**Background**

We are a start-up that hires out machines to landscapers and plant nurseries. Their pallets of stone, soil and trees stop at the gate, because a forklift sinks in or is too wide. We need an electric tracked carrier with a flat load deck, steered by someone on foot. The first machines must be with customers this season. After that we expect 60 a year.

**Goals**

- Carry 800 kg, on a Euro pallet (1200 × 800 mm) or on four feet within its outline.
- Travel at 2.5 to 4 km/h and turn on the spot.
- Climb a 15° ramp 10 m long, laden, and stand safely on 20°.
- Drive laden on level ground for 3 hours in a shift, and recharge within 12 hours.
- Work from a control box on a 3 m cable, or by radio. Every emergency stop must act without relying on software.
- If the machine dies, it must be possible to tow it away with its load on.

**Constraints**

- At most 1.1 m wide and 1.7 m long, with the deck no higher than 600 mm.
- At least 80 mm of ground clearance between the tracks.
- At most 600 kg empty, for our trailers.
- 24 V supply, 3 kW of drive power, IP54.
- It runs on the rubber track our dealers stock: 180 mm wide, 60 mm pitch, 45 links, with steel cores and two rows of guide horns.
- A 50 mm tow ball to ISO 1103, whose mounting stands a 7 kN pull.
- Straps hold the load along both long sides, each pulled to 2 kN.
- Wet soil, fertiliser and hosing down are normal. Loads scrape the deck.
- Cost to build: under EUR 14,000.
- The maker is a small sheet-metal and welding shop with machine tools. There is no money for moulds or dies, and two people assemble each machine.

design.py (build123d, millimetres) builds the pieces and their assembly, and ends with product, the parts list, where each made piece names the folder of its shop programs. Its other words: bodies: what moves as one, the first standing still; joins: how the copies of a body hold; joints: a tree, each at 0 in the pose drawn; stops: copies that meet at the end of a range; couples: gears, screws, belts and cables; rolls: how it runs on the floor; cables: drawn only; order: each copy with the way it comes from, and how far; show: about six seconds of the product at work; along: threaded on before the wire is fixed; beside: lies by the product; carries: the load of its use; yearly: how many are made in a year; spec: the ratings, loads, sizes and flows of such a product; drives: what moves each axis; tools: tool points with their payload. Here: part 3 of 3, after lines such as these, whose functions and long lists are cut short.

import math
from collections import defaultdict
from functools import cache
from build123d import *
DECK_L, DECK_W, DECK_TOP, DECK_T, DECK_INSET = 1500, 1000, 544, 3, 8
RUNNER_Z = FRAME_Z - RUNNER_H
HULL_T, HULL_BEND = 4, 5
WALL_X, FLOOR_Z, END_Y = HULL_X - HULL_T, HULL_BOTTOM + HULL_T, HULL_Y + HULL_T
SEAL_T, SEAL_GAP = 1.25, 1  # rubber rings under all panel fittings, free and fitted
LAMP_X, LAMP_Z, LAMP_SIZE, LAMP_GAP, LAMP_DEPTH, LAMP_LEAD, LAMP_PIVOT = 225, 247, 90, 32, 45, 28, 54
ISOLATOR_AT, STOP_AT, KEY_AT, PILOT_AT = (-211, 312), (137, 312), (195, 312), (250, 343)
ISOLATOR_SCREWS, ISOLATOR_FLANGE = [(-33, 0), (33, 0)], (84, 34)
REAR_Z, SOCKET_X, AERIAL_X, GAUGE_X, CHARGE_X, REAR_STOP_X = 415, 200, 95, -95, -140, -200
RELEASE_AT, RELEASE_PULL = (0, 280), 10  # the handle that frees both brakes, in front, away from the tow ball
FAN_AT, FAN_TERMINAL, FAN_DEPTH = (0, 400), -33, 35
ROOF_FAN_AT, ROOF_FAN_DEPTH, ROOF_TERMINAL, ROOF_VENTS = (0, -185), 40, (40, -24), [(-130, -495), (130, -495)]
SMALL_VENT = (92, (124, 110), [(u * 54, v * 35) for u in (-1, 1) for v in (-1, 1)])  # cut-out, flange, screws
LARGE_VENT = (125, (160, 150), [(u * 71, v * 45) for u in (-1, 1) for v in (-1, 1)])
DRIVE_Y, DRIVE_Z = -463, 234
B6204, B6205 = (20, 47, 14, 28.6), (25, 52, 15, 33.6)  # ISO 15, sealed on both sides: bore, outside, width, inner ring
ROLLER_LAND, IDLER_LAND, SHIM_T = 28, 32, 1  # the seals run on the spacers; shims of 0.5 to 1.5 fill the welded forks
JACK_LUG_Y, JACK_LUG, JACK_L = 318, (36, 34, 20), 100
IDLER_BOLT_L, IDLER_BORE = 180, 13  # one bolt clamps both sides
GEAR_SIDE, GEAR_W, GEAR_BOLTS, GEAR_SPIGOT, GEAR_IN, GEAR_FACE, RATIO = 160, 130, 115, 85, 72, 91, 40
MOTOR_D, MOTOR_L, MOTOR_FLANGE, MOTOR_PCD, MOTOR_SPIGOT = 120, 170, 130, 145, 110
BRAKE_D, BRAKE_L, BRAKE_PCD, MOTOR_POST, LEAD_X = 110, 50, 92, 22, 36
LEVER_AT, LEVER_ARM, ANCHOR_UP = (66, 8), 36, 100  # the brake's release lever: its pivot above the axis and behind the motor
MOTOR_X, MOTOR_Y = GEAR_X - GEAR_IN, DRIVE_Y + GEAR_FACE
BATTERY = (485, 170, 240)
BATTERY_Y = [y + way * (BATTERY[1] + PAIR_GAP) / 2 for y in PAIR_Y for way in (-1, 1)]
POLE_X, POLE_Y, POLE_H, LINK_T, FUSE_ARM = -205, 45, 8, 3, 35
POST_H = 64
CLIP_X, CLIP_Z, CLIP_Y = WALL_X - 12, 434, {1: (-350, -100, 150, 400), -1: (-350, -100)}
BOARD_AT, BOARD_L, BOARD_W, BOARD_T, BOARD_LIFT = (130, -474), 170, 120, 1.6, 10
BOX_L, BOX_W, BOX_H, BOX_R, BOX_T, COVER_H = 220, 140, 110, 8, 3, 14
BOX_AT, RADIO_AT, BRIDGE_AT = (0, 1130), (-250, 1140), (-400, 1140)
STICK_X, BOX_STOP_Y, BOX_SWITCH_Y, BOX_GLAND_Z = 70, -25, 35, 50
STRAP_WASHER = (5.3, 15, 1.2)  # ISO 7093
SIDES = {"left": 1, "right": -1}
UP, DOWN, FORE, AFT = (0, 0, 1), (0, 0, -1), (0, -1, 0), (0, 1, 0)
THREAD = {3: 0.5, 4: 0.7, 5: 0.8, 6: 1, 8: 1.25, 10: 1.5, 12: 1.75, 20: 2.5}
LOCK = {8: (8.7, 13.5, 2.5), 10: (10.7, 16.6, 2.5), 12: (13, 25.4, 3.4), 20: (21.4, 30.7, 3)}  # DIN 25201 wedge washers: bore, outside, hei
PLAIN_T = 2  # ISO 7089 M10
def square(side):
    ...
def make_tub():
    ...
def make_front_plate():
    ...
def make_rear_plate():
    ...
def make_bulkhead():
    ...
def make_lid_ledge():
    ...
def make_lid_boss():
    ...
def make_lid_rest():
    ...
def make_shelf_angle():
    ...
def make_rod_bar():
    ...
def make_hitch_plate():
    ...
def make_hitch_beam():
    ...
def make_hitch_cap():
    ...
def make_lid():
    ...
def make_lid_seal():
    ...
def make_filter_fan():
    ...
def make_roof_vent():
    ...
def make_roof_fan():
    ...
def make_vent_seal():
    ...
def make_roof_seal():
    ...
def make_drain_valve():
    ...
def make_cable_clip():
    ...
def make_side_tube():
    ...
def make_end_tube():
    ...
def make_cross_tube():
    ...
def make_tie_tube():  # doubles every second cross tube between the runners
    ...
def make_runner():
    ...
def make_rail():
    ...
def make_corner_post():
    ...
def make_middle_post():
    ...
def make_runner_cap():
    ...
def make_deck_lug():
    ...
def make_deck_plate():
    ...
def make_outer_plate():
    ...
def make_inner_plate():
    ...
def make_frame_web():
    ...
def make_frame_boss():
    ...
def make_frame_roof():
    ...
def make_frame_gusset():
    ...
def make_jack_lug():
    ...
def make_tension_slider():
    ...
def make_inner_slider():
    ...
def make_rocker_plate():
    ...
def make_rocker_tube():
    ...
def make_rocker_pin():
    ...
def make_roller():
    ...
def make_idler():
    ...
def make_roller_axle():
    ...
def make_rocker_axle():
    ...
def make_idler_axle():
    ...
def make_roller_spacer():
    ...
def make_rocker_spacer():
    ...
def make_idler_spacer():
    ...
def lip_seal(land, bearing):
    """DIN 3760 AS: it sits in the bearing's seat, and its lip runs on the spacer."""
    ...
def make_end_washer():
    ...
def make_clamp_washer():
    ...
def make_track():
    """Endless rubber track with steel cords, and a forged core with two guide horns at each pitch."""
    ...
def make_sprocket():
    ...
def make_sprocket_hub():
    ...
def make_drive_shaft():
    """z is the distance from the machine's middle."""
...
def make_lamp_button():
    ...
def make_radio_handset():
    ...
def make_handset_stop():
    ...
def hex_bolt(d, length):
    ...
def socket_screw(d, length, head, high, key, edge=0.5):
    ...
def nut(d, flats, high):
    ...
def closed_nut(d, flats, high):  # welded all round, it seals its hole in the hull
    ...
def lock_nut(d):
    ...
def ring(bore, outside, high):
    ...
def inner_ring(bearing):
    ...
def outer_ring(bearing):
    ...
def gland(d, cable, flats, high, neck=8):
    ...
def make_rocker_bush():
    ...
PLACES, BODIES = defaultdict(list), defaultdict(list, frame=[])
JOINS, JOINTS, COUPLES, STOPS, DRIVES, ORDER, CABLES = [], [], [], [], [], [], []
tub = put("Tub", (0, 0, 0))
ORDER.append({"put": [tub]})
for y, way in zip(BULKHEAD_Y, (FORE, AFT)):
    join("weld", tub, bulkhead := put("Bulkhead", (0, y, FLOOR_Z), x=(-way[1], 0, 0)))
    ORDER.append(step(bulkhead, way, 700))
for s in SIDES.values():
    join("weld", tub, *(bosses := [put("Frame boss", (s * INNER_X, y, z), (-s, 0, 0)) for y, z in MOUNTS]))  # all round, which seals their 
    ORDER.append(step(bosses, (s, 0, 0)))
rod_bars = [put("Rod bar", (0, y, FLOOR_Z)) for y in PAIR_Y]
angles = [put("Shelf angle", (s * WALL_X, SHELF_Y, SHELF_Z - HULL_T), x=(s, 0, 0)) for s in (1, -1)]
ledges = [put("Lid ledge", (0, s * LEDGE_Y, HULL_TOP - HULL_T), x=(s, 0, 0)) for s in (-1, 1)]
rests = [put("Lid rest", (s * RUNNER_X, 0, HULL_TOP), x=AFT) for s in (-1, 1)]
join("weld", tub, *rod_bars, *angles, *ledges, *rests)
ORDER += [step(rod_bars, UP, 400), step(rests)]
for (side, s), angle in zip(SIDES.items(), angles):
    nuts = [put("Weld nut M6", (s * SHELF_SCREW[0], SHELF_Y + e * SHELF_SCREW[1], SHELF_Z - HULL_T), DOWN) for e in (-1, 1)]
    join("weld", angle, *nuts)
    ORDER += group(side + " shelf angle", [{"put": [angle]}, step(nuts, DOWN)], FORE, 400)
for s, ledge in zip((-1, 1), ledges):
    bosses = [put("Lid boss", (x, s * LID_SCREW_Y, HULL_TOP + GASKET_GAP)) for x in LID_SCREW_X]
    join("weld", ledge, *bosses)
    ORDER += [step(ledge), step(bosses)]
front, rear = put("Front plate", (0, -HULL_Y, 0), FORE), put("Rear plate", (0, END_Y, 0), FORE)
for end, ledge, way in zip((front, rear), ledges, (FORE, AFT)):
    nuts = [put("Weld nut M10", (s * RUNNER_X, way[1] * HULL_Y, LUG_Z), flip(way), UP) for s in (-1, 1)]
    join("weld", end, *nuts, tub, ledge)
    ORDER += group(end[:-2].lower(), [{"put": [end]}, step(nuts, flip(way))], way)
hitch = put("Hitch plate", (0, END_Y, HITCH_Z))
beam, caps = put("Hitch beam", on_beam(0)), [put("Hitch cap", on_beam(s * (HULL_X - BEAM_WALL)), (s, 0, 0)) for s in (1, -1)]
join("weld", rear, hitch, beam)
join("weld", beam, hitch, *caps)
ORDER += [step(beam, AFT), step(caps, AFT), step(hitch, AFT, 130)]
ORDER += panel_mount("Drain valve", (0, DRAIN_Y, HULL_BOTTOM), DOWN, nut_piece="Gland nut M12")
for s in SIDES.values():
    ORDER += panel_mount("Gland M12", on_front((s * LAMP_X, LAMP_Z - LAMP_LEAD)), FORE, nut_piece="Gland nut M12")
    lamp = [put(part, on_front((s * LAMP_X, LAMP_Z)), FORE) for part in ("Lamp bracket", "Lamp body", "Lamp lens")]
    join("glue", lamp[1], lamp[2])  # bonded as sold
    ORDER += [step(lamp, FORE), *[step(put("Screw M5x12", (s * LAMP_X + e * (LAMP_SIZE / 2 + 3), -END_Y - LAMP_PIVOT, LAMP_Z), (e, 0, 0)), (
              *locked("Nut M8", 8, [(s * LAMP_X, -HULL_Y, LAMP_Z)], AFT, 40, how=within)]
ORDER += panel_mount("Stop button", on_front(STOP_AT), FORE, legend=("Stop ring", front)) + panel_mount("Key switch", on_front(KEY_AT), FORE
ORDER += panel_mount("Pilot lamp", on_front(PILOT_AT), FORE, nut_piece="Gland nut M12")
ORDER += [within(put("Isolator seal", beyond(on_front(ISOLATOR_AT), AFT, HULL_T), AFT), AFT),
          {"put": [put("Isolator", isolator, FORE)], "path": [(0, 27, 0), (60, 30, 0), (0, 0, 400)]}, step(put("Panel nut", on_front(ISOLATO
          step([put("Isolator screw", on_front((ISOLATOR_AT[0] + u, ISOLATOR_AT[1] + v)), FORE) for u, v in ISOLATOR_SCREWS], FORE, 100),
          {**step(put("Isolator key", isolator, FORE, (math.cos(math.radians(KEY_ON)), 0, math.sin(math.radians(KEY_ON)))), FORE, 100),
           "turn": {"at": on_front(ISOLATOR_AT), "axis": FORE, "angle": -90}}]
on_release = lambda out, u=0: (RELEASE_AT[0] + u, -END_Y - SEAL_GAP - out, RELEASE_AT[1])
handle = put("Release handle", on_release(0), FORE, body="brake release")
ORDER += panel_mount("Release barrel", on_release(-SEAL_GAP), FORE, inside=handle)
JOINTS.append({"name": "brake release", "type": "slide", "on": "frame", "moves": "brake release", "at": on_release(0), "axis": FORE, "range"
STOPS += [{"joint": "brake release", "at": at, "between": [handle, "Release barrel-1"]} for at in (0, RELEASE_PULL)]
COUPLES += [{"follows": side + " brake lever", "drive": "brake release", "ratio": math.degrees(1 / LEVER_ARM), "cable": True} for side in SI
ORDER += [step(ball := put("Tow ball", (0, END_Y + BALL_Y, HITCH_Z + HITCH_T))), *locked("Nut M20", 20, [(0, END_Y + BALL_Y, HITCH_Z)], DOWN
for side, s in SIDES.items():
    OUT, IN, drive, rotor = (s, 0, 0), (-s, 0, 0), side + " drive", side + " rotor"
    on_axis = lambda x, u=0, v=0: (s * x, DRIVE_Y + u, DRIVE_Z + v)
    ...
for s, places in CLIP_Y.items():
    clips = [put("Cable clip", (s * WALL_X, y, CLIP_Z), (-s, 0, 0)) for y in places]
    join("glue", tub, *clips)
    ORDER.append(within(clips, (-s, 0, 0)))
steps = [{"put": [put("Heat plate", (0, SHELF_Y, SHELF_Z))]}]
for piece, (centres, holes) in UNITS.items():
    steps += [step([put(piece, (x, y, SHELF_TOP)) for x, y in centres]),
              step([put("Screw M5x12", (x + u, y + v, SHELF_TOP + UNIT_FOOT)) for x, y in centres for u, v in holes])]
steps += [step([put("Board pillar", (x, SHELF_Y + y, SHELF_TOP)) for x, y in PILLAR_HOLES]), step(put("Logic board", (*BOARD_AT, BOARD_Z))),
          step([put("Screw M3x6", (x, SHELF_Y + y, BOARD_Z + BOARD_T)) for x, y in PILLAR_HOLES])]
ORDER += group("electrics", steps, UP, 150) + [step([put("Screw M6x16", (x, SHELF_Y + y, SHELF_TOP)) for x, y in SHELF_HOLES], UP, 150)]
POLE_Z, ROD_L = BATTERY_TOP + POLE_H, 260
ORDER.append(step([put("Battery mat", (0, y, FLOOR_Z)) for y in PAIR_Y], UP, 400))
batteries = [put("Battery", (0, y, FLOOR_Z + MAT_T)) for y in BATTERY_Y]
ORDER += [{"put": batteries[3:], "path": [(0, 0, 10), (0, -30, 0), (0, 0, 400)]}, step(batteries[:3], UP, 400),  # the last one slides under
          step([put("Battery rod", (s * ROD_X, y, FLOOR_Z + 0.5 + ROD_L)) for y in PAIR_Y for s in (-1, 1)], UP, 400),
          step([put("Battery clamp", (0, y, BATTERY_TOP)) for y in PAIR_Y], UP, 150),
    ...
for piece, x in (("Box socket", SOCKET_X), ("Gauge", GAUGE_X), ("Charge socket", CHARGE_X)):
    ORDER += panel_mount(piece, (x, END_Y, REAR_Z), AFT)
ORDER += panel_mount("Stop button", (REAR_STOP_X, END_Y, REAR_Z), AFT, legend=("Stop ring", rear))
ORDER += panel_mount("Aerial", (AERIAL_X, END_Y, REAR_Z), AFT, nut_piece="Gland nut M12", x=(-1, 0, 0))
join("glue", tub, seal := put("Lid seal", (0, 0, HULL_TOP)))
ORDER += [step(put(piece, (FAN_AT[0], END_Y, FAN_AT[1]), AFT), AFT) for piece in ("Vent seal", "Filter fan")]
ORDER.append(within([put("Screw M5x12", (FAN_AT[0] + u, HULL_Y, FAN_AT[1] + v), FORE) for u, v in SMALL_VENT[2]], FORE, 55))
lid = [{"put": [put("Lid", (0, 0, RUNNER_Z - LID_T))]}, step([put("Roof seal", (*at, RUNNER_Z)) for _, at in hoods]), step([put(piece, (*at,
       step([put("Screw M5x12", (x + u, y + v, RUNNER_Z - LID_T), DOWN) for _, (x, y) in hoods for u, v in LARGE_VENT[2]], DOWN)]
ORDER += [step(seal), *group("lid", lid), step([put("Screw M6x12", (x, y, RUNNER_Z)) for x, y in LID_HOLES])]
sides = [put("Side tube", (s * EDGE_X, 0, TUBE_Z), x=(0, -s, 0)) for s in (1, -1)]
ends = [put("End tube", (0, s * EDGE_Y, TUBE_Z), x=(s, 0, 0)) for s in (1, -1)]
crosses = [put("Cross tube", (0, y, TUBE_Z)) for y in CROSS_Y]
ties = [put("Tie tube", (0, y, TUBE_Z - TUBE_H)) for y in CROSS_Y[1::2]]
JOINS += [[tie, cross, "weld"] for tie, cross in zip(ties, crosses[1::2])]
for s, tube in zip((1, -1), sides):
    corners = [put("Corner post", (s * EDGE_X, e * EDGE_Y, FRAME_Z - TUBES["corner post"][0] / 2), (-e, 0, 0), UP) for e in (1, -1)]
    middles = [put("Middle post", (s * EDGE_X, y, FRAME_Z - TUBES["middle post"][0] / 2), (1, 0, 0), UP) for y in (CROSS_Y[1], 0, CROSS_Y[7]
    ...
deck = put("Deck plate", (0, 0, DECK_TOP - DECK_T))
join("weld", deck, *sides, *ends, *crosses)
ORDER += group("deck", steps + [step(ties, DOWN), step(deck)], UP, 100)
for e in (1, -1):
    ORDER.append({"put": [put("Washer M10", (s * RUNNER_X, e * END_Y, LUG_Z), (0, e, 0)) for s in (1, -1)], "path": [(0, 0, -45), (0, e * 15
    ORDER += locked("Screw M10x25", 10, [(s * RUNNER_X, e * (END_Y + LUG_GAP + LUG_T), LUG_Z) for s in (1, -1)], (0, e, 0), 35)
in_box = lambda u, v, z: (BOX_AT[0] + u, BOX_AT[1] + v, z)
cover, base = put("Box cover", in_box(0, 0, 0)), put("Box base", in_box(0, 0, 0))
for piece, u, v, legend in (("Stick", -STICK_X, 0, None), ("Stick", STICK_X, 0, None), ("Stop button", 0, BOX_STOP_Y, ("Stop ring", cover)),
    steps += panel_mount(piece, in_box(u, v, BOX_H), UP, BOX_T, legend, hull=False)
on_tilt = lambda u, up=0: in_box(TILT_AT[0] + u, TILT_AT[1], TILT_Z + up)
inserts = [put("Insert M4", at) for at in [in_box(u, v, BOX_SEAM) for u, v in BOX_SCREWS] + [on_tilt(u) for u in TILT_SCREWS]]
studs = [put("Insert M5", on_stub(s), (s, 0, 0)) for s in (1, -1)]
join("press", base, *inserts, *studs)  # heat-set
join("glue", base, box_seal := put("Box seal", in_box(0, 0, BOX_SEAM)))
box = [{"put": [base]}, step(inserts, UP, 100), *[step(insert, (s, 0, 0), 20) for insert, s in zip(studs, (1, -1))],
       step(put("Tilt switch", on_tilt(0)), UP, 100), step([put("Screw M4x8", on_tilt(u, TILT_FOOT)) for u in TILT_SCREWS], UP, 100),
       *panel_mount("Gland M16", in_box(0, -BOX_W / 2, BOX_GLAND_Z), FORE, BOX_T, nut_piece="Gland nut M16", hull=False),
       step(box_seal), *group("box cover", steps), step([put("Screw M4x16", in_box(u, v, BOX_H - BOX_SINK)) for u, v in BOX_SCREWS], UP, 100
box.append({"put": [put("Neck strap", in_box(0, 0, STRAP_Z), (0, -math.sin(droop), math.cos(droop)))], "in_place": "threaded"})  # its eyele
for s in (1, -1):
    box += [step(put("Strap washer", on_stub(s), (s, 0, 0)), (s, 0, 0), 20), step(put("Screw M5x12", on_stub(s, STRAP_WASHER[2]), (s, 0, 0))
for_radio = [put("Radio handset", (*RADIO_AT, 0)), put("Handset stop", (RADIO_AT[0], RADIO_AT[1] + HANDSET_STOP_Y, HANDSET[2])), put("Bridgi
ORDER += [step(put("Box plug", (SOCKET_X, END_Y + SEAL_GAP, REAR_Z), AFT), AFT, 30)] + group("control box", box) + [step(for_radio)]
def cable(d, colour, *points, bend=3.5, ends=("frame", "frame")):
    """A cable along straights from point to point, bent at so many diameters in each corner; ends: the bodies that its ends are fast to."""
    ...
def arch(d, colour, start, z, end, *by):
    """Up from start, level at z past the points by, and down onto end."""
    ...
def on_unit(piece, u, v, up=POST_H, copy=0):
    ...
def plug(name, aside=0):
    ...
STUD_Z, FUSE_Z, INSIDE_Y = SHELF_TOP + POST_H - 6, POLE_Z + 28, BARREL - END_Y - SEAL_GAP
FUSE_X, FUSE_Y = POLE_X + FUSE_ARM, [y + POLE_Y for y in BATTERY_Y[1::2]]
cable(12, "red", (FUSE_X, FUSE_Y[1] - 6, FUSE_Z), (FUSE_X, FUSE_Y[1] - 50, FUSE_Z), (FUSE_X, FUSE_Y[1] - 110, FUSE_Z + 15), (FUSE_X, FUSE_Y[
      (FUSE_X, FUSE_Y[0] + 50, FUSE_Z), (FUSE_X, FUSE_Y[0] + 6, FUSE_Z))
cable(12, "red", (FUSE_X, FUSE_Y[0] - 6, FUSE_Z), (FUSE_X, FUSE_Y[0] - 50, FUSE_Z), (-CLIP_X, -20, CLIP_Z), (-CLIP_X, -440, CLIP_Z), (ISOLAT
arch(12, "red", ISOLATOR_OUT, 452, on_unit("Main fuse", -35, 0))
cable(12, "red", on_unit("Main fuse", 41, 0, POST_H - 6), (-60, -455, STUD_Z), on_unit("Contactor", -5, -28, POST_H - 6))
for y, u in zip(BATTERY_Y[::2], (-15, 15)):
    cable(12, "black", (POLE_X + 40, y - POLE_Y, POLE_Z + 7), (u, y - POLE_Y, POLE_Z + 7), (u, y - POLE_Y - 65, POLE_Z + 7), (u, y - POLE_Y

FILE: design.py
for k, (side, s) in enumerate(SIDES.items()):
    controller = lambda u, v, up=POST_H: on_unit("Motor controller", u, v, up, k)
    cable(10, "red", on_unit("Contactor", s * 6, 25, POST_H - 6), controller(-s * 6, PLUS_Y, POST_H - 6))
    cable(10, "black", on_unit("Negative bar", s * 51, 0, POST_H - 6), controller(-s * 6, MINUS_Y, POST_H - 6))
    x, y = s * MOTOR_X, MOTOR_Y + MOTOR_POSTS[0]
    for u, colour in zip((-MOTOR_POST, 0, MOTOR_POST), ("blue", "green", "yellow")):
        arch(8, colour, (x + u, y, DRIVE_Z + MOTOR_POSTS[1]), 442, controller(u, PHASE_Y))
    arch(5, "grey", (x - LEAD_X, y, DRIVE_Z + MOTOR_D / 2 + 2), 425, controller(-LEAD_X, PHASE_Y, 58))
    arch(4, "black", (x + LEAD_X, MOTOR_Y + MOTOR_L + BRAKE_L / 2, DRIVE_Z + 50), 454, plug(side + " brake"), (x + LEAD_X, -300 if s > 0 else plug(side + " brake")[1]))
    arch(5, "grey", plug(side + " drive"), 440, controller(*COMMAND_AT, 58), *[(plug(side + " drive")[0], controller(*COMMAND_AT)[1])] * (s < 0))
    pull = MOTOR_Y + MOTOR_L + LEVER_AT[1] + LEVER_ARM
    cable(5, "black", (x, pull, DRIVE_Z + LEVER_AT[0] + 4), (x, pull, 405), (s * 60, pull, 405), (s * 60, pull, RELEASE_AT[1]), on_release(-100, s * 3), on_release(RELEASE_HEAD, s * 3),
          bend=12, ends=(side + " brake lever", "brake release"))  # Bowden cable, under the heat plate and between the gearboxes
    lamp, to = (s * LAMP_X, LAMP_Z - LAMP_LEAD), plug(side + " lamp")
    cable(5, "black", (lamp[0], -END_Y - LAMP_GAP, lamp[1]), (lamp[0], -578, lamp[1]), (to[0], -578, lamp[1]), (to[0], -578, 400), (*to[:2], 400), to)

# Controls
for name, (x, z), depth, r in (("front stop", STOP_AT, 32, 10), ("key", KEY_AT, 32, 10), ("pilot", PILOT_AT, 24, 5)):
    arch(4, "grey", (x, depth - END_Y, z + r), 395, plug(name))
arch(2.4, "red", on_unit("Main fuse", 35, 0), 421, on_unit("Control fuse", 12, 0))
arch(2.4, "red", on_unit("Control fuse", -12, 0), 428, plug("supply", -1.25))
arch(2.4, "black", on_unit("Negative bar", 45, 0), 424, plug("supply", 1.25))
arch(4, "grey", plug("coil"), 432, on_unit("Contactor", 16, 0, 58))
arch(6, "grey", plug("radio"), 410, on_unit("Receiver", 20, 0, 36))
at, to = plug("roof fan"), (ROOF_FAN_AT[0] + ROOF_TERMINAL[0], ROOF_FAN_AT[1] + 3 - LARGE_VENT[0] / 2, RUNNER_Z + ROOF_TERMINAL[1])
cable(4, "grey", at, (*at[:2], to[2]), (at[0], -365, to[2]), (to[0], -320, to[2]), to)
for name, d, lane, z, turn, x, end in (("box", 7, 0, 423, 470, SOCKET_X, -INSIDE_Y), ("rear stop", 5, -3.5, 431, 480, REAR_STOP_X, SEAL_GAP - INSIDE_Y),
                                       ("gauge", 4, 3.5, 431, 490, GAUGE_X, -INSIDE_Y), ("charger", 4, -3.5, 437, 500, CHARGE_X, -INSIDE_Y),
                                       ("fan", 4, 3.5, 437, 507, FAN_AT[0] + FAN_TERMINAL, END_Y - FAN_DEPTH)):
    at = plug(name)
    cable(d, "grey", at, (*at[:2], z), (CLIP_X + lane, at[1], z), (CLIP_X + lane, turn, z), (x, turn, z), (x, 550, REAR_Z), (x, end, REAR_Z))
at, lane = on_unit("Receiver", -20, 0, 36), CLIP_X + 3.5
cable(3, "black", at, (*at[:2], 446), (lane, at[1], 446), (lane, 540, 446), (AERIAL_X, 540, 446), (AERIAL_X, 575, REAR_Z), (AERIAL_X, END_Y + SEAL_GAP - 16, REAR_Z))
cable(6, "red", (CHARGE_X - 10, -INSIDE_Y + 6, REAR_Z), (FUSE_X - 5, -INSIDE_Y + 6, REAR_Z), (FUSE_X - 5, FUSE_Y[1] - 25, 400), (POLE_X + 3, FUSE_Y[1] - FUSE_ARM, POLE_Z + 34))
cable(6, "black", (CHARGE_X, -INSIDE_Y + 6, REAR_Z - 10), (CHARGE_X, -INSIDE_Y + 6, 375), (CHARGE_X, 420, 375), (POLE_X, 340, 375), (POLE_X, BATTERY_Y[2] - POLE_Y + 40, POLE_Z + 6), (POLE_X, BATTERY_Y[2] - POLE_Y + 8, POLE_Z + 6))

# The wired box: 3 m of cable, and its cores inside the box
cable(8, "grey", (SOCKET_X, END_Y + SEAL_GAP + 60, REAR_Z), (SOCKET_X, 760, REAR_Z), (SOCKET_X, 770, 4), (-420, 770, 4), (-420, 835, 4), (210, 835, 4), (210, 900, 4), (-420, 900, 4), (-420, 975, 4),
      (BOX_AT[0] - 150, 975, 4), (BOX_AT[0], 975, BOX_GLAND_Z), in_box(0, 20 - BOX_W / 2, BOX_GLAND_Z))
for u, v, (du, dz) in ((-STICK_X, 0, (-2.5, 0)), (STICK_X, 0, (2.5, 0)), (0, BOX_STOP_Y, (0, 2.5)), (0, BOX_SWITCH_Y, (0, -2.5))):
    z = BOX_GLAND_Z + dz
    cable(3, "grey", in_box(du, 20 - BOX_W / 2, z), *[in_box(du, -35, z)] * bool(u), in_box(u, v, z), in_box(u, v, BOX_H - BARREL + SEAL_GAP * (1 + (v == BOX_STOP_Y))))
cable(3, "grey", in_box(0, 20 - BOX_W / 2, BOX_GLAND_Z - 4), in_box(0, -35, BOX_GLAND_Z - 6), on_tilt(0, 31), on_tilt(0, 18))


if __name__ == "__main__":
    def copies(piece, shape):
        return [place * shape for place in PLACES[piece]]

    assembly = Compound(children=[
        *copies("Tub", make_tub()),  # Tub
        *copies("Front plate", make_front_plate()),  # Front plate
        *copies("Rear plate", make_rear_plate()),  # Rear plate
        *copies("Bulkhead", make_bulkhead()),  # Bulkhead
        *copies("Lid ledge", make_lid_ledge()),  # Lid ledge
        *copies("Shelf angle", make_shelf_angle()),  # Shelf angle
        *copies("Rod bar", make_rod_bar()),  # Rod bar
        *copies("Hitch plate", make_hitch_plate()),  # Hitch plate
        *copies("Hitch beam", make_hitch_beam()),  # Hitch beam
        *copies("Hitch cap", make_hitch_cap()),  # Hitch cap
        *copies("Lid boss", make_lid_boss()),  # Lid boss
        *copies("Lid rest", make_lid_rest()),  # Lid rest
        *copies("Lid", make_lid()),  # Lid
        *copies("Side tube", make_side_tube()),  # Side tube
        *copies("End tube", make_end_tube()),  # End tube
        *copies("Cross tube", make_cross_tube()),  # Cross tube
        *copies("Tie tube", make_tie_tube()),  # Tie tube
        *copies("Runner", make_runner()),  # Runner

        *copies("Rail", make_rail()),  # Rail
        *copies("Corner post", make_corner_post()),  # Corner post
        *copies("Middle post", make_middle_post()),  # Middle post
        *copies("Runner cap", make_runner_cap()),  # Runner cap
        *copies("Deck lug", make_deck_lug()),  # Deck lug
        *copies("Deck plate", make_deck_plate()),  # Deck plate
        *copies("Outer plate", make_outer_plate()),  # Outer plate
        *copies("Inner plate", make_inner_plate()),  # Inner plate
        *copies("Frame web", make_frame_web()),  # Frame web
        *copies("Frame boss", make_frame_boss()),  # Frame boss
        *copies("Frame roof", make_frame_roof()),  # Frame roof
        *copies("Frame gusset", make_frame_gusset()),  # Frame gusset
        *copies("Inner slider", make_inner_slider()),  # Inner slider
        *copies("Jack lug", make_jack_lug()),  # Jack lug
        *copies("Tension slider", make_tension_slider()),  # Tension slider
        *copies("Rocker plate", make_rocker_plate()),  # Rocker plate
        *copies("Rocker tube", make_rocker_tube()),  # Rocker tube
        *copies("Rocker pin", make_rocker_pin()),  # Rocker pin
        *copies("Roller", make_roller()),  # Roller
        *copies("Idler", make_idler()),  # Idler
        *copies("Roller axle", make_roller_axle()),  # Roller axle
        *copies("Rocker axle", make_rocker_axle()),  # Rocker axle
        *copies("Idler axle", make_idler_axle()),  # Idler axle
        *copies("Roller spacer", make_roller_spacer()),  # Roller spacer
        *copies("Rocker spacer", make_rocker_spacer()),  # Rocker spacer
        *copies("Idler spacer", make_idler_spacer()),  # Idler spacer
        *copies("End washer", make_end_washer()),  # End washer
        *copies("Clamp washer", make_clamp_washer()),  # Clamp washer
        *copies("Sprocket", make_sprocket()),  # Sprocket
        *copies("Sprocket hub", make_sprocket_hub()),  # Sprocket hub
        *copies("Drive shaft", make_drive_shaft()),  # Drive shaft
        *copies("Hub spacer", make_hub_spacer()),  # Hub spacer
        *copies("Battery mat", make_battery_mat()),  # Battery mat
        *copies("Battery clamp", make_battery_clamp()),  # Battery clamp
        *copies("Battery link", make_battery_link()),  # Battery link
        *copies("Heat plate", make_heat_plate()),  # Heat plate
        *copies("Logic board", make_logic_board()),  # Logic board
        *copies("Box cover", make_box_cover()),  # Box cover
        *copies("Box base", make_box_base()),  # Box base
        *copies("Box seal", make_box_seal()),  # Box seal
        *copies("Track", make_track()),  # Track
        *copies("Key", make_key()),  # Key
        *copies("Bearing housing", make_bearing_housing()),  # Bearing housing
        *copies("Bearing insert", inner_ring(B6205)),  # Bearing insert
        *copies("Flange gasket", make_flange_gasket()),  # Flange gasket
        *copies("Gearbox case", make_gearbox_case()),  # Gearbox case
        *copies("Gearbox output", make_gearbox_output()),  # Gearbox output
        *copies("Gearbox input", make_gearbox_input()),  # Gearbox input
        *copies("Motor stator", make_motor_stator()),  # Motor stator
        *copies("Motor rotor", make_motor_rotor()),  # Motor rotor
        *copies("Brake body", make_brake_body()),  # Brake body
        *copies("Brake disc", make_brake_disc()),  # Brake disc
        *copies("Brake lever", make_brake_lever()),  # Brake lever
        *copies("Release barrel", make_release_barrel()),  # Release barrel
        *copies("Release handle", make_release_handle()),  # Release handle
        *copies("Rocker bush", make_rocker_bush()),  # Rocker bush
        *copies("Battery", make_battery()),  # Battery
        *copies("Pole lug", make_pole_lug()),  # Pole lug
        *copies("String fuse", make_string_fuse()),  # String fuse
        *copies("Motor controller", make_motor_controller()),  # Motor controller
        *copies("Contactor", make_contactor()),  # Contactor
        *copies("Negative bar", make_negative_bar()),  # Negative bar
        *copies("Main fuse", make_main_fuse()),  # Main fuse
        *copies("Receiver", make_receiver()),  # Receiver
        *copies("Board pillar", make_board_pillar()),  # Board pillar
        *copies("Lamp bracket", make_lamp_bracket()),  # Lamp bracket
        *copies("Lamp body", make_lamp_body()),  # Lamp body
        *copies("Lamp lens", make_lamp_lens()),  # Lamp lens
        *copies("Stop button", make_stop_button()),  # Stop button
        *copies("Stop ring", make_stop_ring()),  # Stop ring
        *copies("Key legend", make_key_legend()),  # Key legend
        *copies("Key switch", make_key_switch()),  # Key switch
        *copies("Isolator", make_isolator()),  # Isolator
        *copies("Isolator key", make_isolator_key()),  # Isolator key
        *copies("Isolator seal", make_isolator_seal()),  # Isolator seal
        *copies("Pilot lamp", make_pilot_lamp()),  # Pilot lamp
        *copies("Gauge", make_gauge()),  # Gauge
        *copies("Box plug", make_box_plug()),  # Box plug
        *copies("Aerial", make_aerial()),  # Aerial
        *copies("Tow ball", make_tow_ball()),  # Tow ball
        *copies("Stick", make_stick()),  # Stick
        *copies("Lamp button", make_lamp_button()),  # Lamp button
        *copies("Tilt switch", make_tilt_switch()),  # Tilt switch
        *copies("Neck strap", make_neck_strap()),  # Neck strap
        *copies("Radio handset", make_radio_handset()),  # Radio handset
        *copies("Handset stop", make_handset_stop()),  # Handset stop
        *copies("Bridging plug", make_bridging_plug()),  # Bridging plug
        *copies("Twin fuse", make_twin_fuse()),  # Twin fuse
        *copies("Control fuse", make_control_fuse()),  # Control fuse
        *copies("Filter fan", make_filter_fan()),  # Filter fan
        *copies("Roof vent", make_roof_vent()),  # Roof vent
        *copies("Roof fan", make_roof_fan()),  # Roof fan
        *copies("Vent seal", make_vent_seal()),  # Vent seal
        *copies("Roof seal", make_roof_seal()),  # Roof seal
        *copies("Drain valve", make_drain_valve()),  # Drain valve
        *copies("Cable clip", make_cable_clip()),  # Cable clip
        *copies("Panel seal", ring(21.6, 29, SEAL_T)),  # Panel seal
        *copies("Gland seal", ring(11.6, 16, SEAL_T)),  # Gland seal
        *copies("Lid seal", make_lid_seal()),  # Lid seal
        *copies("Gland seal M16", ring(15.6, 21, SEAL_T)),  # Gland seal M16
        *copies("Roller seal", lip_seal(ROLLER_LAND, B6204)),  # Roller seal
        *copies("Idler seal", lip_seal(IDLER_LAND, B6205)),  # Idler seal
        *copies("Shim", ring(13, IDLER_LAND, SHIM_T)),  # Shim
        *copies("Insert M4", turned([(2, -8), (2.5, -8), (2.5, 0), (2, 0)])),  # Insert M4
        *copies("Insert M5", turned([(2.5, -10), (3, -10), (3, 0), (2.5, 0)])),  # Insert M5
        *copies("Strap washer", ring(*STRAP_WASHER)),  # Strap washer
        *copies("Box socket", make_socket()),  # Box socket
        *copies("Charge socket", make_socket()),  # Charge socket
        *copies("Bearing 6204 inner", inner_ring(B6204)),  # Bearing 6204 inner
        *copies("Bearing 6204 outer", outer_ring(B6204)),  # Bearing 6204 outer
        *copies("Bearing 6205 inner", inner_ring(B6205)),  # Bearing 6205 inner
        *copies("Bearing 6205 outer", outer_ring(B6205)),  # Bearing 6205 outer
        *copies("Bolt M8x16", hex_bolt(8, 16)),  # Bolt M8x16
        *copies("Bolt M10x20", hex_bolt(10, 20)),  # Bolt M10x20
        *copies("Bolt M10x40", hex_bolt(10, 40)),  # Bolt M10x40
        *copies("Bolt M12x30", hex_bolt(12, 30)),  # Bolt M12x30
        *copies("Idler bolt", hex_bolt(12, IDLER_BOLT_L)),  # Idler bolt
        *copies("Jack screw", hex_bolt(12, JACK_L)),  # Jack screw
        *copies("Screw M3x6", socket_screw(3, 6, 5.5, 3, 2.5, 0.3)),  # Screw M3x6
        *copies("Screw M4x8", socket_screw(4, 8, 7.6, 2.2, 2.5, 1.8)),  # Screw M4x8
        *copies("Screw M4x16", socket_screw(4, 16, 7.6, 2.2, 2.5, 1.8)),  # Screw M4x16
        *copies("Screw M5x12", socket_screw(5, 12, 8.5, 5, 4)),  # Screw M5x12
        *copies("Isolator screw", socket_screw(5, 12, 9.5, 2.75, 3, 2.2)),  # Isolator screw
        *copies("Screw M6x12", socket_screw(6, 12, 10.5, 3.3, 4, 2.6)),  # Screw M6x12
        *copies("Screw M6x16", socket_screw(6, 16, 10.5, 3.3, 4, 2.6)),  # Screw M6x16
        *copies("Screw M6x60", socket_screw(6, 60, 10, 6, 5)),  # Screw M6x60
        *copies("Screw M8x25", socket_screw(8, 25, 13, 8, 6)),  # Screw M8x25
        *copies("Screw M10x25", socket_screw(10, 25, 16, 10, 8)),  # Screw M10x25
        *copies("Screw M10x35", socket_screw(10, 35, 16, 10, 8)),  # Screw M10x35
        *copies("Nut M8", nut(8, 13, 6.8)),  # Nut M8
        *copies("Lock nut M10", lock_nut(10)),  # Lock nut M10
        *copies("Nut M12", nut(12, 18, 10.8)),  # Nut M12
        *copies("Nut M20", nut(20, 30, 18)),  # Nut M20
        *copies("Weld nut M6", nut(6, 11, 5)),  # Weld nut M6
        *copies("Weld nut M10", closed_nut(10, 17, 14)),  # Weld nut M10
        *copies("Weld nut M12", nut(12, 19, 10)),  # Weld nut M12
        *copies("Panel nut", nut(22, 26, 4)),  # Panel nut
        *copies("Gland nut M12", nut(12, 15, 4)),  # Gland nut M12
        *copies("Gland nut M16", nut(16, 20, 4)),  # Gland nut M16
        *copies("Washer M10", ring(10.5, 20, PLAIN_T)),  # Washer M10
        *copies("Lock washer M8", ring(*LOCK[8])),  # Lock washer M8
        *copies("Lock washer M10", ring(*LOCK[10])),  # Lock washer M10
        *copies("Lock washer M12", ring(*LOCK[12])),  # Lock washer M12
        *copies("Lock washer M20", ring(*LOCK[20])),  # Lock washer M20
        *copies("Gland M12", gland(12, 5, 15, 22, 12)),  # Gland M12
        *copies("Gland M16", gland(16, 8, 19, 25)),  # Gland M16
        *copies("Battery rod", turned([(0, -ROD_L), (4, -ROD_L), (4, 0), (0, 0)])),  # Battery rod
    ])


def thread(male, d, start, end, pitch=None):
    return {"male": male, "d": d, "pitch": pitch or THREAD[d], "from": start, "to": end}


def bought(name, finish, material, grams, *threads):
    return {"bought": name, "finish": finish, "material": material, "grams": grams, **({"threads": list(threads)} if threads else {})}


BLACK, GREY, RED, ZINC, BARE = "#15141c paint", "#34343c paint", "#c8361e paint", "zinc steel", "stainless steel"
MADE = [  # material, finish, pieces
    ("mild steel S235", BLACK, ["Tub", "Front plate", "Rear plate", "Bulkhead", "Lid ledge", "Shelf angle", "Lid boss", "Lid rest", "Rod bar", "Battery clamp"]),
    ("structural steel S355", BLACK, ["Hitch plate", "Hitch beam", "Hitch cap", "Frame boss"]),
    ("aluminium 5052-H32", BLACK, ["Lid"]),
    ("stainless steel 304", BARE, ["Side tube", "End tube", "Cross tube", "Tie tube", "Runner", "Rail", "Corner post", "Middle post", "Runner cap", "Deck lug", "Deck plate"]),
    ("structural steel S355", GREY, ["Outer plate", "Inner plate", "Frame web", "Frame roof", "Frame gusset", "Jack lug", "Inner slider"]),
    ("structural steel S355", RED, ["Rocker plate", "Rocker tube"]),
    ("structural steel S355", ZINC, ["Tension slider"]),
    ("steel C45", BLACK, ["Roller", "Idler", "Sprocket hub"]),
    ("steel C45", ZINC, ["Rocker pin", "Roller axle", "Rocker axle", "Idler axle"]),
    ("free-cutting steel 11SMnPb30", ZINC, ["Roller spacer", "Rocker spacer", "Idler spacer", "End washer", "Clamp washer", "Hub spacer"]),
    ("alloy steel 42CrMo4", ZINC, ["Drive shaft"]),
    ("wear steel 450 HB", BLACK, ["Sprocket"]),
    ("rubber EPDM", "black rubber", ["Battery mat"]),
    ("copper", "tin", ["Battery link"]),
    ("aluminium 5052-H32", "aluminium", ["Heat plate"]),
    ("FR4", "green plastic", ["Logic board"]),
    ("PA12", "#d4d2d0 paint", ["Box cover", "Box base"]),
    ("foam", "black rubber", ["Box seal"])]  # closed-cell EPDM
STANDARD = {
    "Bolt M8x16": "ISO4017 M8x16", "Bolt M10x20": "ISO4017 M10x20", "Bolt M10x40": "ISO4017 M10x40", "Bolt M12x30": "ISO4017 M12x30", "Lock nut M10": "ISO7040 M10",
    "Jack screw": "ISO4017 M12x100", "Screw M3x6": "ISO4762 M3x6", "Screw M4x8": "ISO7380 M4x8", "Screw M5x12": "ISO4762 M5x12", "Screw M6x12": "ISO7380 M6x12",
    "Screw M6x16": "ISO7380 M6x16", "Screw M6x60": "ISO4762 M6x60", "Screw M8x25": "ISO4762 M8x25", "Screw M10x35": "ISO4762 M10x35", "Nut M8": "ISO4032 M8", "Nut M12": "ISO4032 M12", "Nut M20": "ISO4032 M20",
    "Idler bolt": "ISO4017 M12x180", "Washer M10": "ISO7089 M10", "Gland M16": "GLAND M16", "Battery rod": "ROD M8x260",
    "Screw M4x16": "ISO7380 M4x16", "Insert M4": "INSERT M4x8", "Insert M5": "INSERT M5x10",
    **{f"Bearing {size} {part}": f"BEARING {size}" for size in (6204, 6205) for part in ("inner", "outer")}}  # 2RS, clearance C3
GEARBOX = "right-angle helical-bevel gearbox 40:1, 400 N m rated and 600 peak, hollow shaft 35, oil filled with lip seals"
MOTOR = "brushless DC motor 24 V 1500 W 3000 rpm with Hall sensors, IP54"
BRAKE = "spring-applied brake 24 V 20 W, 8 N m, with hand release"  # 320 N m a track: it holds the laden machine on 25 degrees
RELEASE = "twin Bowden pull cable with T-handle, non-locking, 22 mm panel mount, IP65, with clip-on cord 3 m long"
FLANGE_UNIT = "four-bolt flange bearing unit: housing F205 with self-aligning insert 1726205-2RS"
RADIO = "two-stick radio transmitter 433 MHz with emergency stop certified to ISO 13849-1 PL d"
LAMP = "LED work lamp 24 V 18 W IP67 with bracket"
ISOLATOR = "battery isolator switch 24 V 300 A with key"
NECK = thread(True, 22, (0, 0, 0), (0, 0, -20), 1)
SPOUT = thread(True, 22, (0, 0, 15), (0, 0, 3), 1)
VENT_THREADS, ROOF_THREADS = [[thread(False, 5, (u, v, 0), (u, v, 12)) for u, v in size[2]] for size in (SMALL_VENT, LARGE_VENT)]
BOUGHT = {
    "Track": bought("rubber track 180 x 60 x 45, endless belt with steel cores and cords", "black rubber", "rubber", 17000),
    "Gearbox case": bought(GEARBOX, "#4a5866 paint", "aluminium", 6500, *[thread(False, 10, (u, v, 0), (u, v, -20)) for u, v in square(GEAR_BOLTS)],
                           *[thread(False, 8, (GEAR_FACE, u, v - GEAR_IN), (GEAR_FACE - 18, u, v - GEAR_IN)) for u, v in MOTOR_HOLES]),
    "Gearbox output": bought(GEARBOX, "steel", "steel", 4000),
    "Gearbox input": bought(GEARBOX, "steel", "steel", 350),
    "Motor stator": bought(MOTOR, "black paint", "aluminium", 6500, *[thread(False, 6, (u, v, -MOTOR_L), (u, v, 14 - MOTOR_L)) for u, v in BRAKE_HOLES]),
    "Motor rotor": bought(MOTOR, "steel", "steel", 3000),
    "Brake body": bought(BRAKE, ZINC, "steel", 2300),
    "Brake disc": bought(BRAKE, "steel", "steel", 250),
    "Brake lever": bought(BRAKE, ZINC, "steel", 20),
    "Release barrel": bought(RELEASE, "black plastic", "PA6-GF30", 30, NECK),
    "Release handle": bought(RELEASE, "#e0bc30 plastic", "steel", 50),
    "Bearing housing": bought(FLANGE_UNIT, GREY, "cast iron", 690),
    "Bearing insert": bought(FLANGE_UNIT, "steel", "steel", 50),
    "Flange gasket": bought("aramid-fibre flange gasket 0.5 thick, for a 160 square flange", "#3a6a5a plastic", "card", 15),
    "Roller seal": bought("radial shaft seal DIN 3760 AS 28 x 47 x 7", "black rubber", "rubber NBR", 13),
    "Idler seal": bought("radial shaft seal DIN 3760 AS 32 x 52 x 7", "black rubber", "rubber NBR", 15),
    "Shim": bought("stainless shim washer 13 x 32 x 1", BARE, "stainless steel 304", 5),
    "Key": bought("parallel key DIN 6885 A 10 x 8 x 56", "steel", "steel", 34),
    "Rocker bush": bought("flanged PTFE-lined bronze bush 20 x 23 x 21.5", "bronze", "bronze", 22),
    "Battery": bought("sealed lead-acid battery 12 V 165 Ah", "#3c3f44 plastic", "ABS", 45000,
                      *[thread(False, 8, (POLE_X, s * POLE_Y, BATTERY[2] + POLE_H), (POLE_X, s * POLE_Y, BATTERY[2] + POLE_H - 16)) for s in (-1, 1)]),
    "Pole lug": bought("crimp cable terminal 50 mm2 M8", "tin", "copper", 30),
    "String fuse": bought("battery terminal fuse 58 V 175 A with holder", "red plastic", "copper", 90),
    "Twin fuse": bought("battery terminal fuses 58 V 175 A and 40 A in a twin holder", "red plastic", "copper", 150),
    "Control fuse": bought("blade fuse 32 V 7.5 A in holder", "#7a2018 plastic", "PBT-GF30", 40),
    "Motor controller": bought("brushless motor controller 24 V, 200 A peak in the phases, battery current limited to 120 A, with enable input, IP54", "#23262b plastic", "aluminium", 1400),
    "Contactor": bought("DC contactor 250 A, coil 24 V 12 W, with precharge resistor and mirror contact", "black plastic", "PBT-GF30", 600),
    "Negative bar": bought("insulated bus bar terminal 300 A, four M8 studs", "black plastic", "copper", 350),
    "Main fuse": bought("ANL fuse 32 V 250 A in holder", "#7a2018 plastic", "PBT-GF30", 200),
    "Receiver": bought("radio receiver 433 MHz 24 V with two stop relays that open on the handset's stop or on loss of signal, certified to ISO 13849-1 PL d", "#e07818 plastic", "ABS", 150),
    "Board pillar": bought("hexagon pillar M3 x 10, male and female", "brass", "brass", 2, thread(True, 3, (0, 0, 0), (0, 0, -6)), thread(False, 3, (0, 0, BOARD_LIFT), (0, 0, BOARD_LIFT - 7))),
    "Lamp bracket": bought(LAMP, "black paint", "steel", 100, thread(True, 8, (0, 0, 0), (0, 0, -16))),
    "Lamp body": bought(LAMP, "black paint", "aluminium", 330, *[thread(False, 5, (s * LAMP_SIZE / 2, 0, LAMP_PIVOT), (s * (LAMP_SIZE / 2 - 13), 0, LAMP_PIVOT)) for s in (-1, 1)]),
    "Lamp lens": bought(LAMP, "white plastic", "PC", 40),
    "Stop button": bought("emergency stop switch 22 mm, 24 V 6 A, two normally closed contacts, IP65", "#d02a22 plastic", "PA6", 50, NECK),
    "Stop ring": bought("self-adhesive emergency stop legend ring 22 mm", "#e0bc30 plastic", "PC", 2),
    "Key switch": bought("key switch 22 mm, 24 V 6 A, IP65", "chrome", "zinc", 70, NECK),
    "Key legend": bought("self-adhesive legend plate 22 mm", "white plastic", "PC", 2),
    "Isolator": bought(ISOLATOR, "black plastic", "PA6-GF30", 260, thread(True, 22, (0, 0, 20), (0, 0, -HULL_T), 1),
                       *[thread(False, 5, (u, v, -HULL_T), (u, v, -HULL_T - 9)) for u, v in ISOLATOR_SCREWS]),
    "Isolator seal": bought("EPDM flange gasket for a two-screw panel switch", "black rubber", "rubber EPDM", 3),
    "Isolator screw": {"bought": "ISO7380 M5x12", "finish": BARE},
    "Isolator key": bought(ISOLATOR, "#c0281e plastic", "PA6", 12),
    "Pilot lamp": bought("LED pilot lamp 12 mm, 24 V 0.3 W", "chrome", "brass", 12, thread(True, 12, (0, 0, 0), (0, 0, -14), 1.5)),
    "Gauge": bought("battery voltmeter 22 mm, 24 V", "black plastic", "PC", 25, NECK),
    "Box socket": bought("keyed circular socket 12 pin 3 A, IP67", "black plastic", "PA6", 25, NECK, SPOUT),
    "Charge socket": bought("keyed charging socket 2 + 2 pin 24 V 35 A, IP67", "#2a4fa0 plastic", "PA6", 35, NECK),
    "Box plug": bought("keyed circular plug 12 pin 3 A, IP67", "black plastic", "PA6", 35, thread(False, 22, (0, 0, 4), (0, 0, 15), 1)),
    "Aerial": bought("right-angle panel antenna 433 MHz", "black rubber", "TPE", 30, thread(True, 12, (0, 0, 0), (0, 0, -16), 1.5)),
    "Tow ball": bought("tow ball 50 mm ISO 1103, M20 shank", "chrome", "steel", 900, thread(True, 20, (0, 0, 0), (0, 0, -38))),
    "Stick": bought("single-axis Hall joystick 22 mm, 5 V, output 0.5 to 4.5 V, spring centred", "black plastic", "PA6", 60, NECK),
    "Lamp button": bought("latching push switch 22 mm, 24 V 3 A", "green plastic", "PA6", 25, NECK),
    "Radio handset": bought(RADIO, "#e07818 plastic", "ABS", 350),
    "Handset stop": bought(RADIO, "#d02a22 plastic", "PA6", 15),
    "Tilt switch": bought("ball tilt switch 5 V, opens beyond 60 degrees", "black plastic", "PA6", 8),
    "Neck strap": {**bought("neck strap of webbing 25 wide, with eyelets", "#18181a plastic", "fabric", 35), "flexible": True},
    "Strap washer": bought("large washer ISO 7093 M5", BARE, "stainless steel 304", 1.4),
    "Bridging plug": bought("keyed circular plug 12 pin 3 A, IP67, linked to lead both stop channels through the receiver's relays", "black plastic", "PA6", 20),
    "Filter fan": bought("filter fan 24 V 3 W, 25 m3/h, IP54, for a 92 x 92 cut-out", "black plastic", "ABS", 220, *VENT_THREADS),
    "Roof fan": bought("hooded filter fan 24 V 12 W, 100 m3/h, IP54, for a 125 x 125 cut-out", "black plastic", "ABS", 520, *ROOF_THREADS),
    "Roof vent": bought("hooded outlet filter IP54, for a 125 x 125 cut-out", "black plastic", "ABS", 230, *ROOF_THREADS),
    "Roof seal": bought("EPDM foam gasket 3 thick, for a 125 x 125 cut-out", "black rubber", "foam", 4),
    "Drain valve": bought("one-way drain valve M12 x 1.5, IP66", "chrome", "brass", 12, thread(True, 12, (0, 0, 0), (0, 0, -12), 1.5)),
    "Vent seal": bought("EPDM foam gasket 3 thick, for a 92 x 92 cut-out", "black rubber", "foam", 3),
    "Lid seal": bought("self-adhesive closed-cell EPDM foam strip 10 x 6", "black rubber", "foam", 30),
    "Panel seal": bought("EPDM sealing washer for 22 mm panel fittings", "black rubber", "rubber EPDM", 0.5),
    "Gland seal": bought("EPDM sealing washer M12", "black rubber", "rubber EPDM", 0.2),
    "Gland seal M16": bought("EPDM sealing washer M16", "black rubber", "rubber EPDM", 0.3),
    "Gland M12": bought("cable gland M12 x 1.5, long thread, IP68", "black plastic", "PA6", 5, thread(True, 12, (0, 0, 0), (0, 0, -12), 1.5)),
    "Cable clip": bought("self-adhesive cable clip", "black plastic", "PA6", 5),
    "Screw M10x25": {"bought": "ISO4762 M10x25", "finish": "blackened steel"},
    **{f"Lock washer M{d}": bought(f"pair of wedge-locking washers DIN 25201 M{d}", ZINC, "steel", grams) for d, grams in ((8, 1.5), (10, 2.2), (12, 9), (20, 9))},
    "Weld nut M6": bought("weld nut DIN 929 M6", BLACK, "steel", 3, thread(False, 6, (0, 0, 0), (0, 0, 5))),
    "Weld nut M12": bought("weld nut DIN 929 M12", GREY, "steel", 14, thread(False, 12, (0, 0, 0), (0, 0, 10))),
    "Weld nut M10": bought("closed-end weld nut M10", BLACK, "steel", 19, thread(False, 10, (0, 0, 0), (0, 0, 12))),
    "Panel nut": bought("panel nut M22 x 1", "chrome", "brass", 6, thread(False, 22, (0, 0, 0), (0, 0, 4), 1)),
    "Gland nut M12": bought("gland lock nut M12 x 1.5", "chrome", "brass", 3, thread(False, 12, (0, 0, 0), (0, 0, 4), 1.5)),
    "Gland nut M16": bought("gland lock nut M16 x 1.5", "chrome", "brass", 5, thread(False, 16, (0, 0, 0), (0, 0, 4), 1.5))}
PAYLOAD = 800  # kg

product = {
    "name": "Electric tracked carrier, 800 kg",
    "yearly": 60,
    "pieces": {**{piece: {"folder": piece.lower().replace(" ", "_"), "material": material, "finish": finish} for material, finish, pieces in MADE for piece in pieces},
               **{piece: {"bought": name} for piece, name in STANDARD.items()}, **BOUGHT},
    "bodies": BODIES,
    "joins": JOINS,
    "joints": JOINTS,
    "stops": STOPS,
    "couples": COUPLES,
    "drives": DRIVES,
    "rolls": {"along": FORE, "wheels": [["left drive", "Sprocket-1"], ["right drive", "Sprocket-2"]]},
    "tools": [{"on": deck, "at": (0, 0, DECK_TOP), "payload_kg": PAYLOAD}],
    "carries": [{"on": [deck], "newtons": round(PAYLOAD * 9.81)}],
    "beside": for_radio,

    # Rails. Battery: two strings of two 12 V 165 Ah, 24 V; a 175 A fuse on each string, the isolator, the 250 A main fuse and the contactor
    #   feed both controllers (75 A rated, 120 A at most from the battery each) by 50 and 25 mm2. Control: 24 V 4.6 A from the main fuse through a 7.5 A fuse;
    #   on the board, self-resetting fuses part it into the key's rail (0.9 A: logic, receiver, fans, gauge, pilot lamp, stop loop), the lamps' (1.5 A)
    #   and the safe rail (2.2 A). Logic: 5 V 0.1 A from the board's converter. Charge: 24 V 30 A from the rear socket through a 40 A fuse onto the batteries;
    #   the charger's pilot pins run both fans with the key off, and bar driving.
    # Each motor: three 16 mm2 phase leads (200 A for 30 s) and a Hall and thermistor lead from its controller, which takes speed and direction from the board.
    # Stop: two channels, one in the plus and one in the minus of a relay's coil, pass the front stop, the rear stop and the box's stop. To drive by radio,
    #   the bridging plug takes the place of the box's plug and leads both channels through the receiver's relays, which the handset's stop or a lost signal opens.
    #   Both relays in series feed the safe rail, and that alone feeds the contactor's coil (0.5 A), both brakes (0.85 A each) and both controllers' enables:
    #   any stop cuts all three by wire, whatever the processor or the motors' bus do. The relays' and the contactor's rest contacts report a weld.
    # Sticks, lamp button and tilt switch reach the board by the 3 m cable; an open core reads 0 V, outside the sticks' band, and stops the drives, as does a box that has fallen over.
    # Heat: 125 m3/h of air and the hull's skin carry off 55 W/K, so the 1150 W lost at rated power warm the drives' bay by 21 K; the batteries lie in fresh air.
    "cables": CABLES,
    "order": ORDER,
    "show": [{"light": True, "seconds": 0.5}, {"move": {"roll": 900}, "seconds": 2.5}, {"move": {"roll": 0}, "seconds": 3}],
    "spec": {"size": [None, DECK_W, DECK_TOP], "volts": 24, "watts": 3000, "ip": 54,
             "loads": [{"on": ball, "newtons": 7000, "way": AFT}],  # both drives at their peak
             "grams": 475000}}
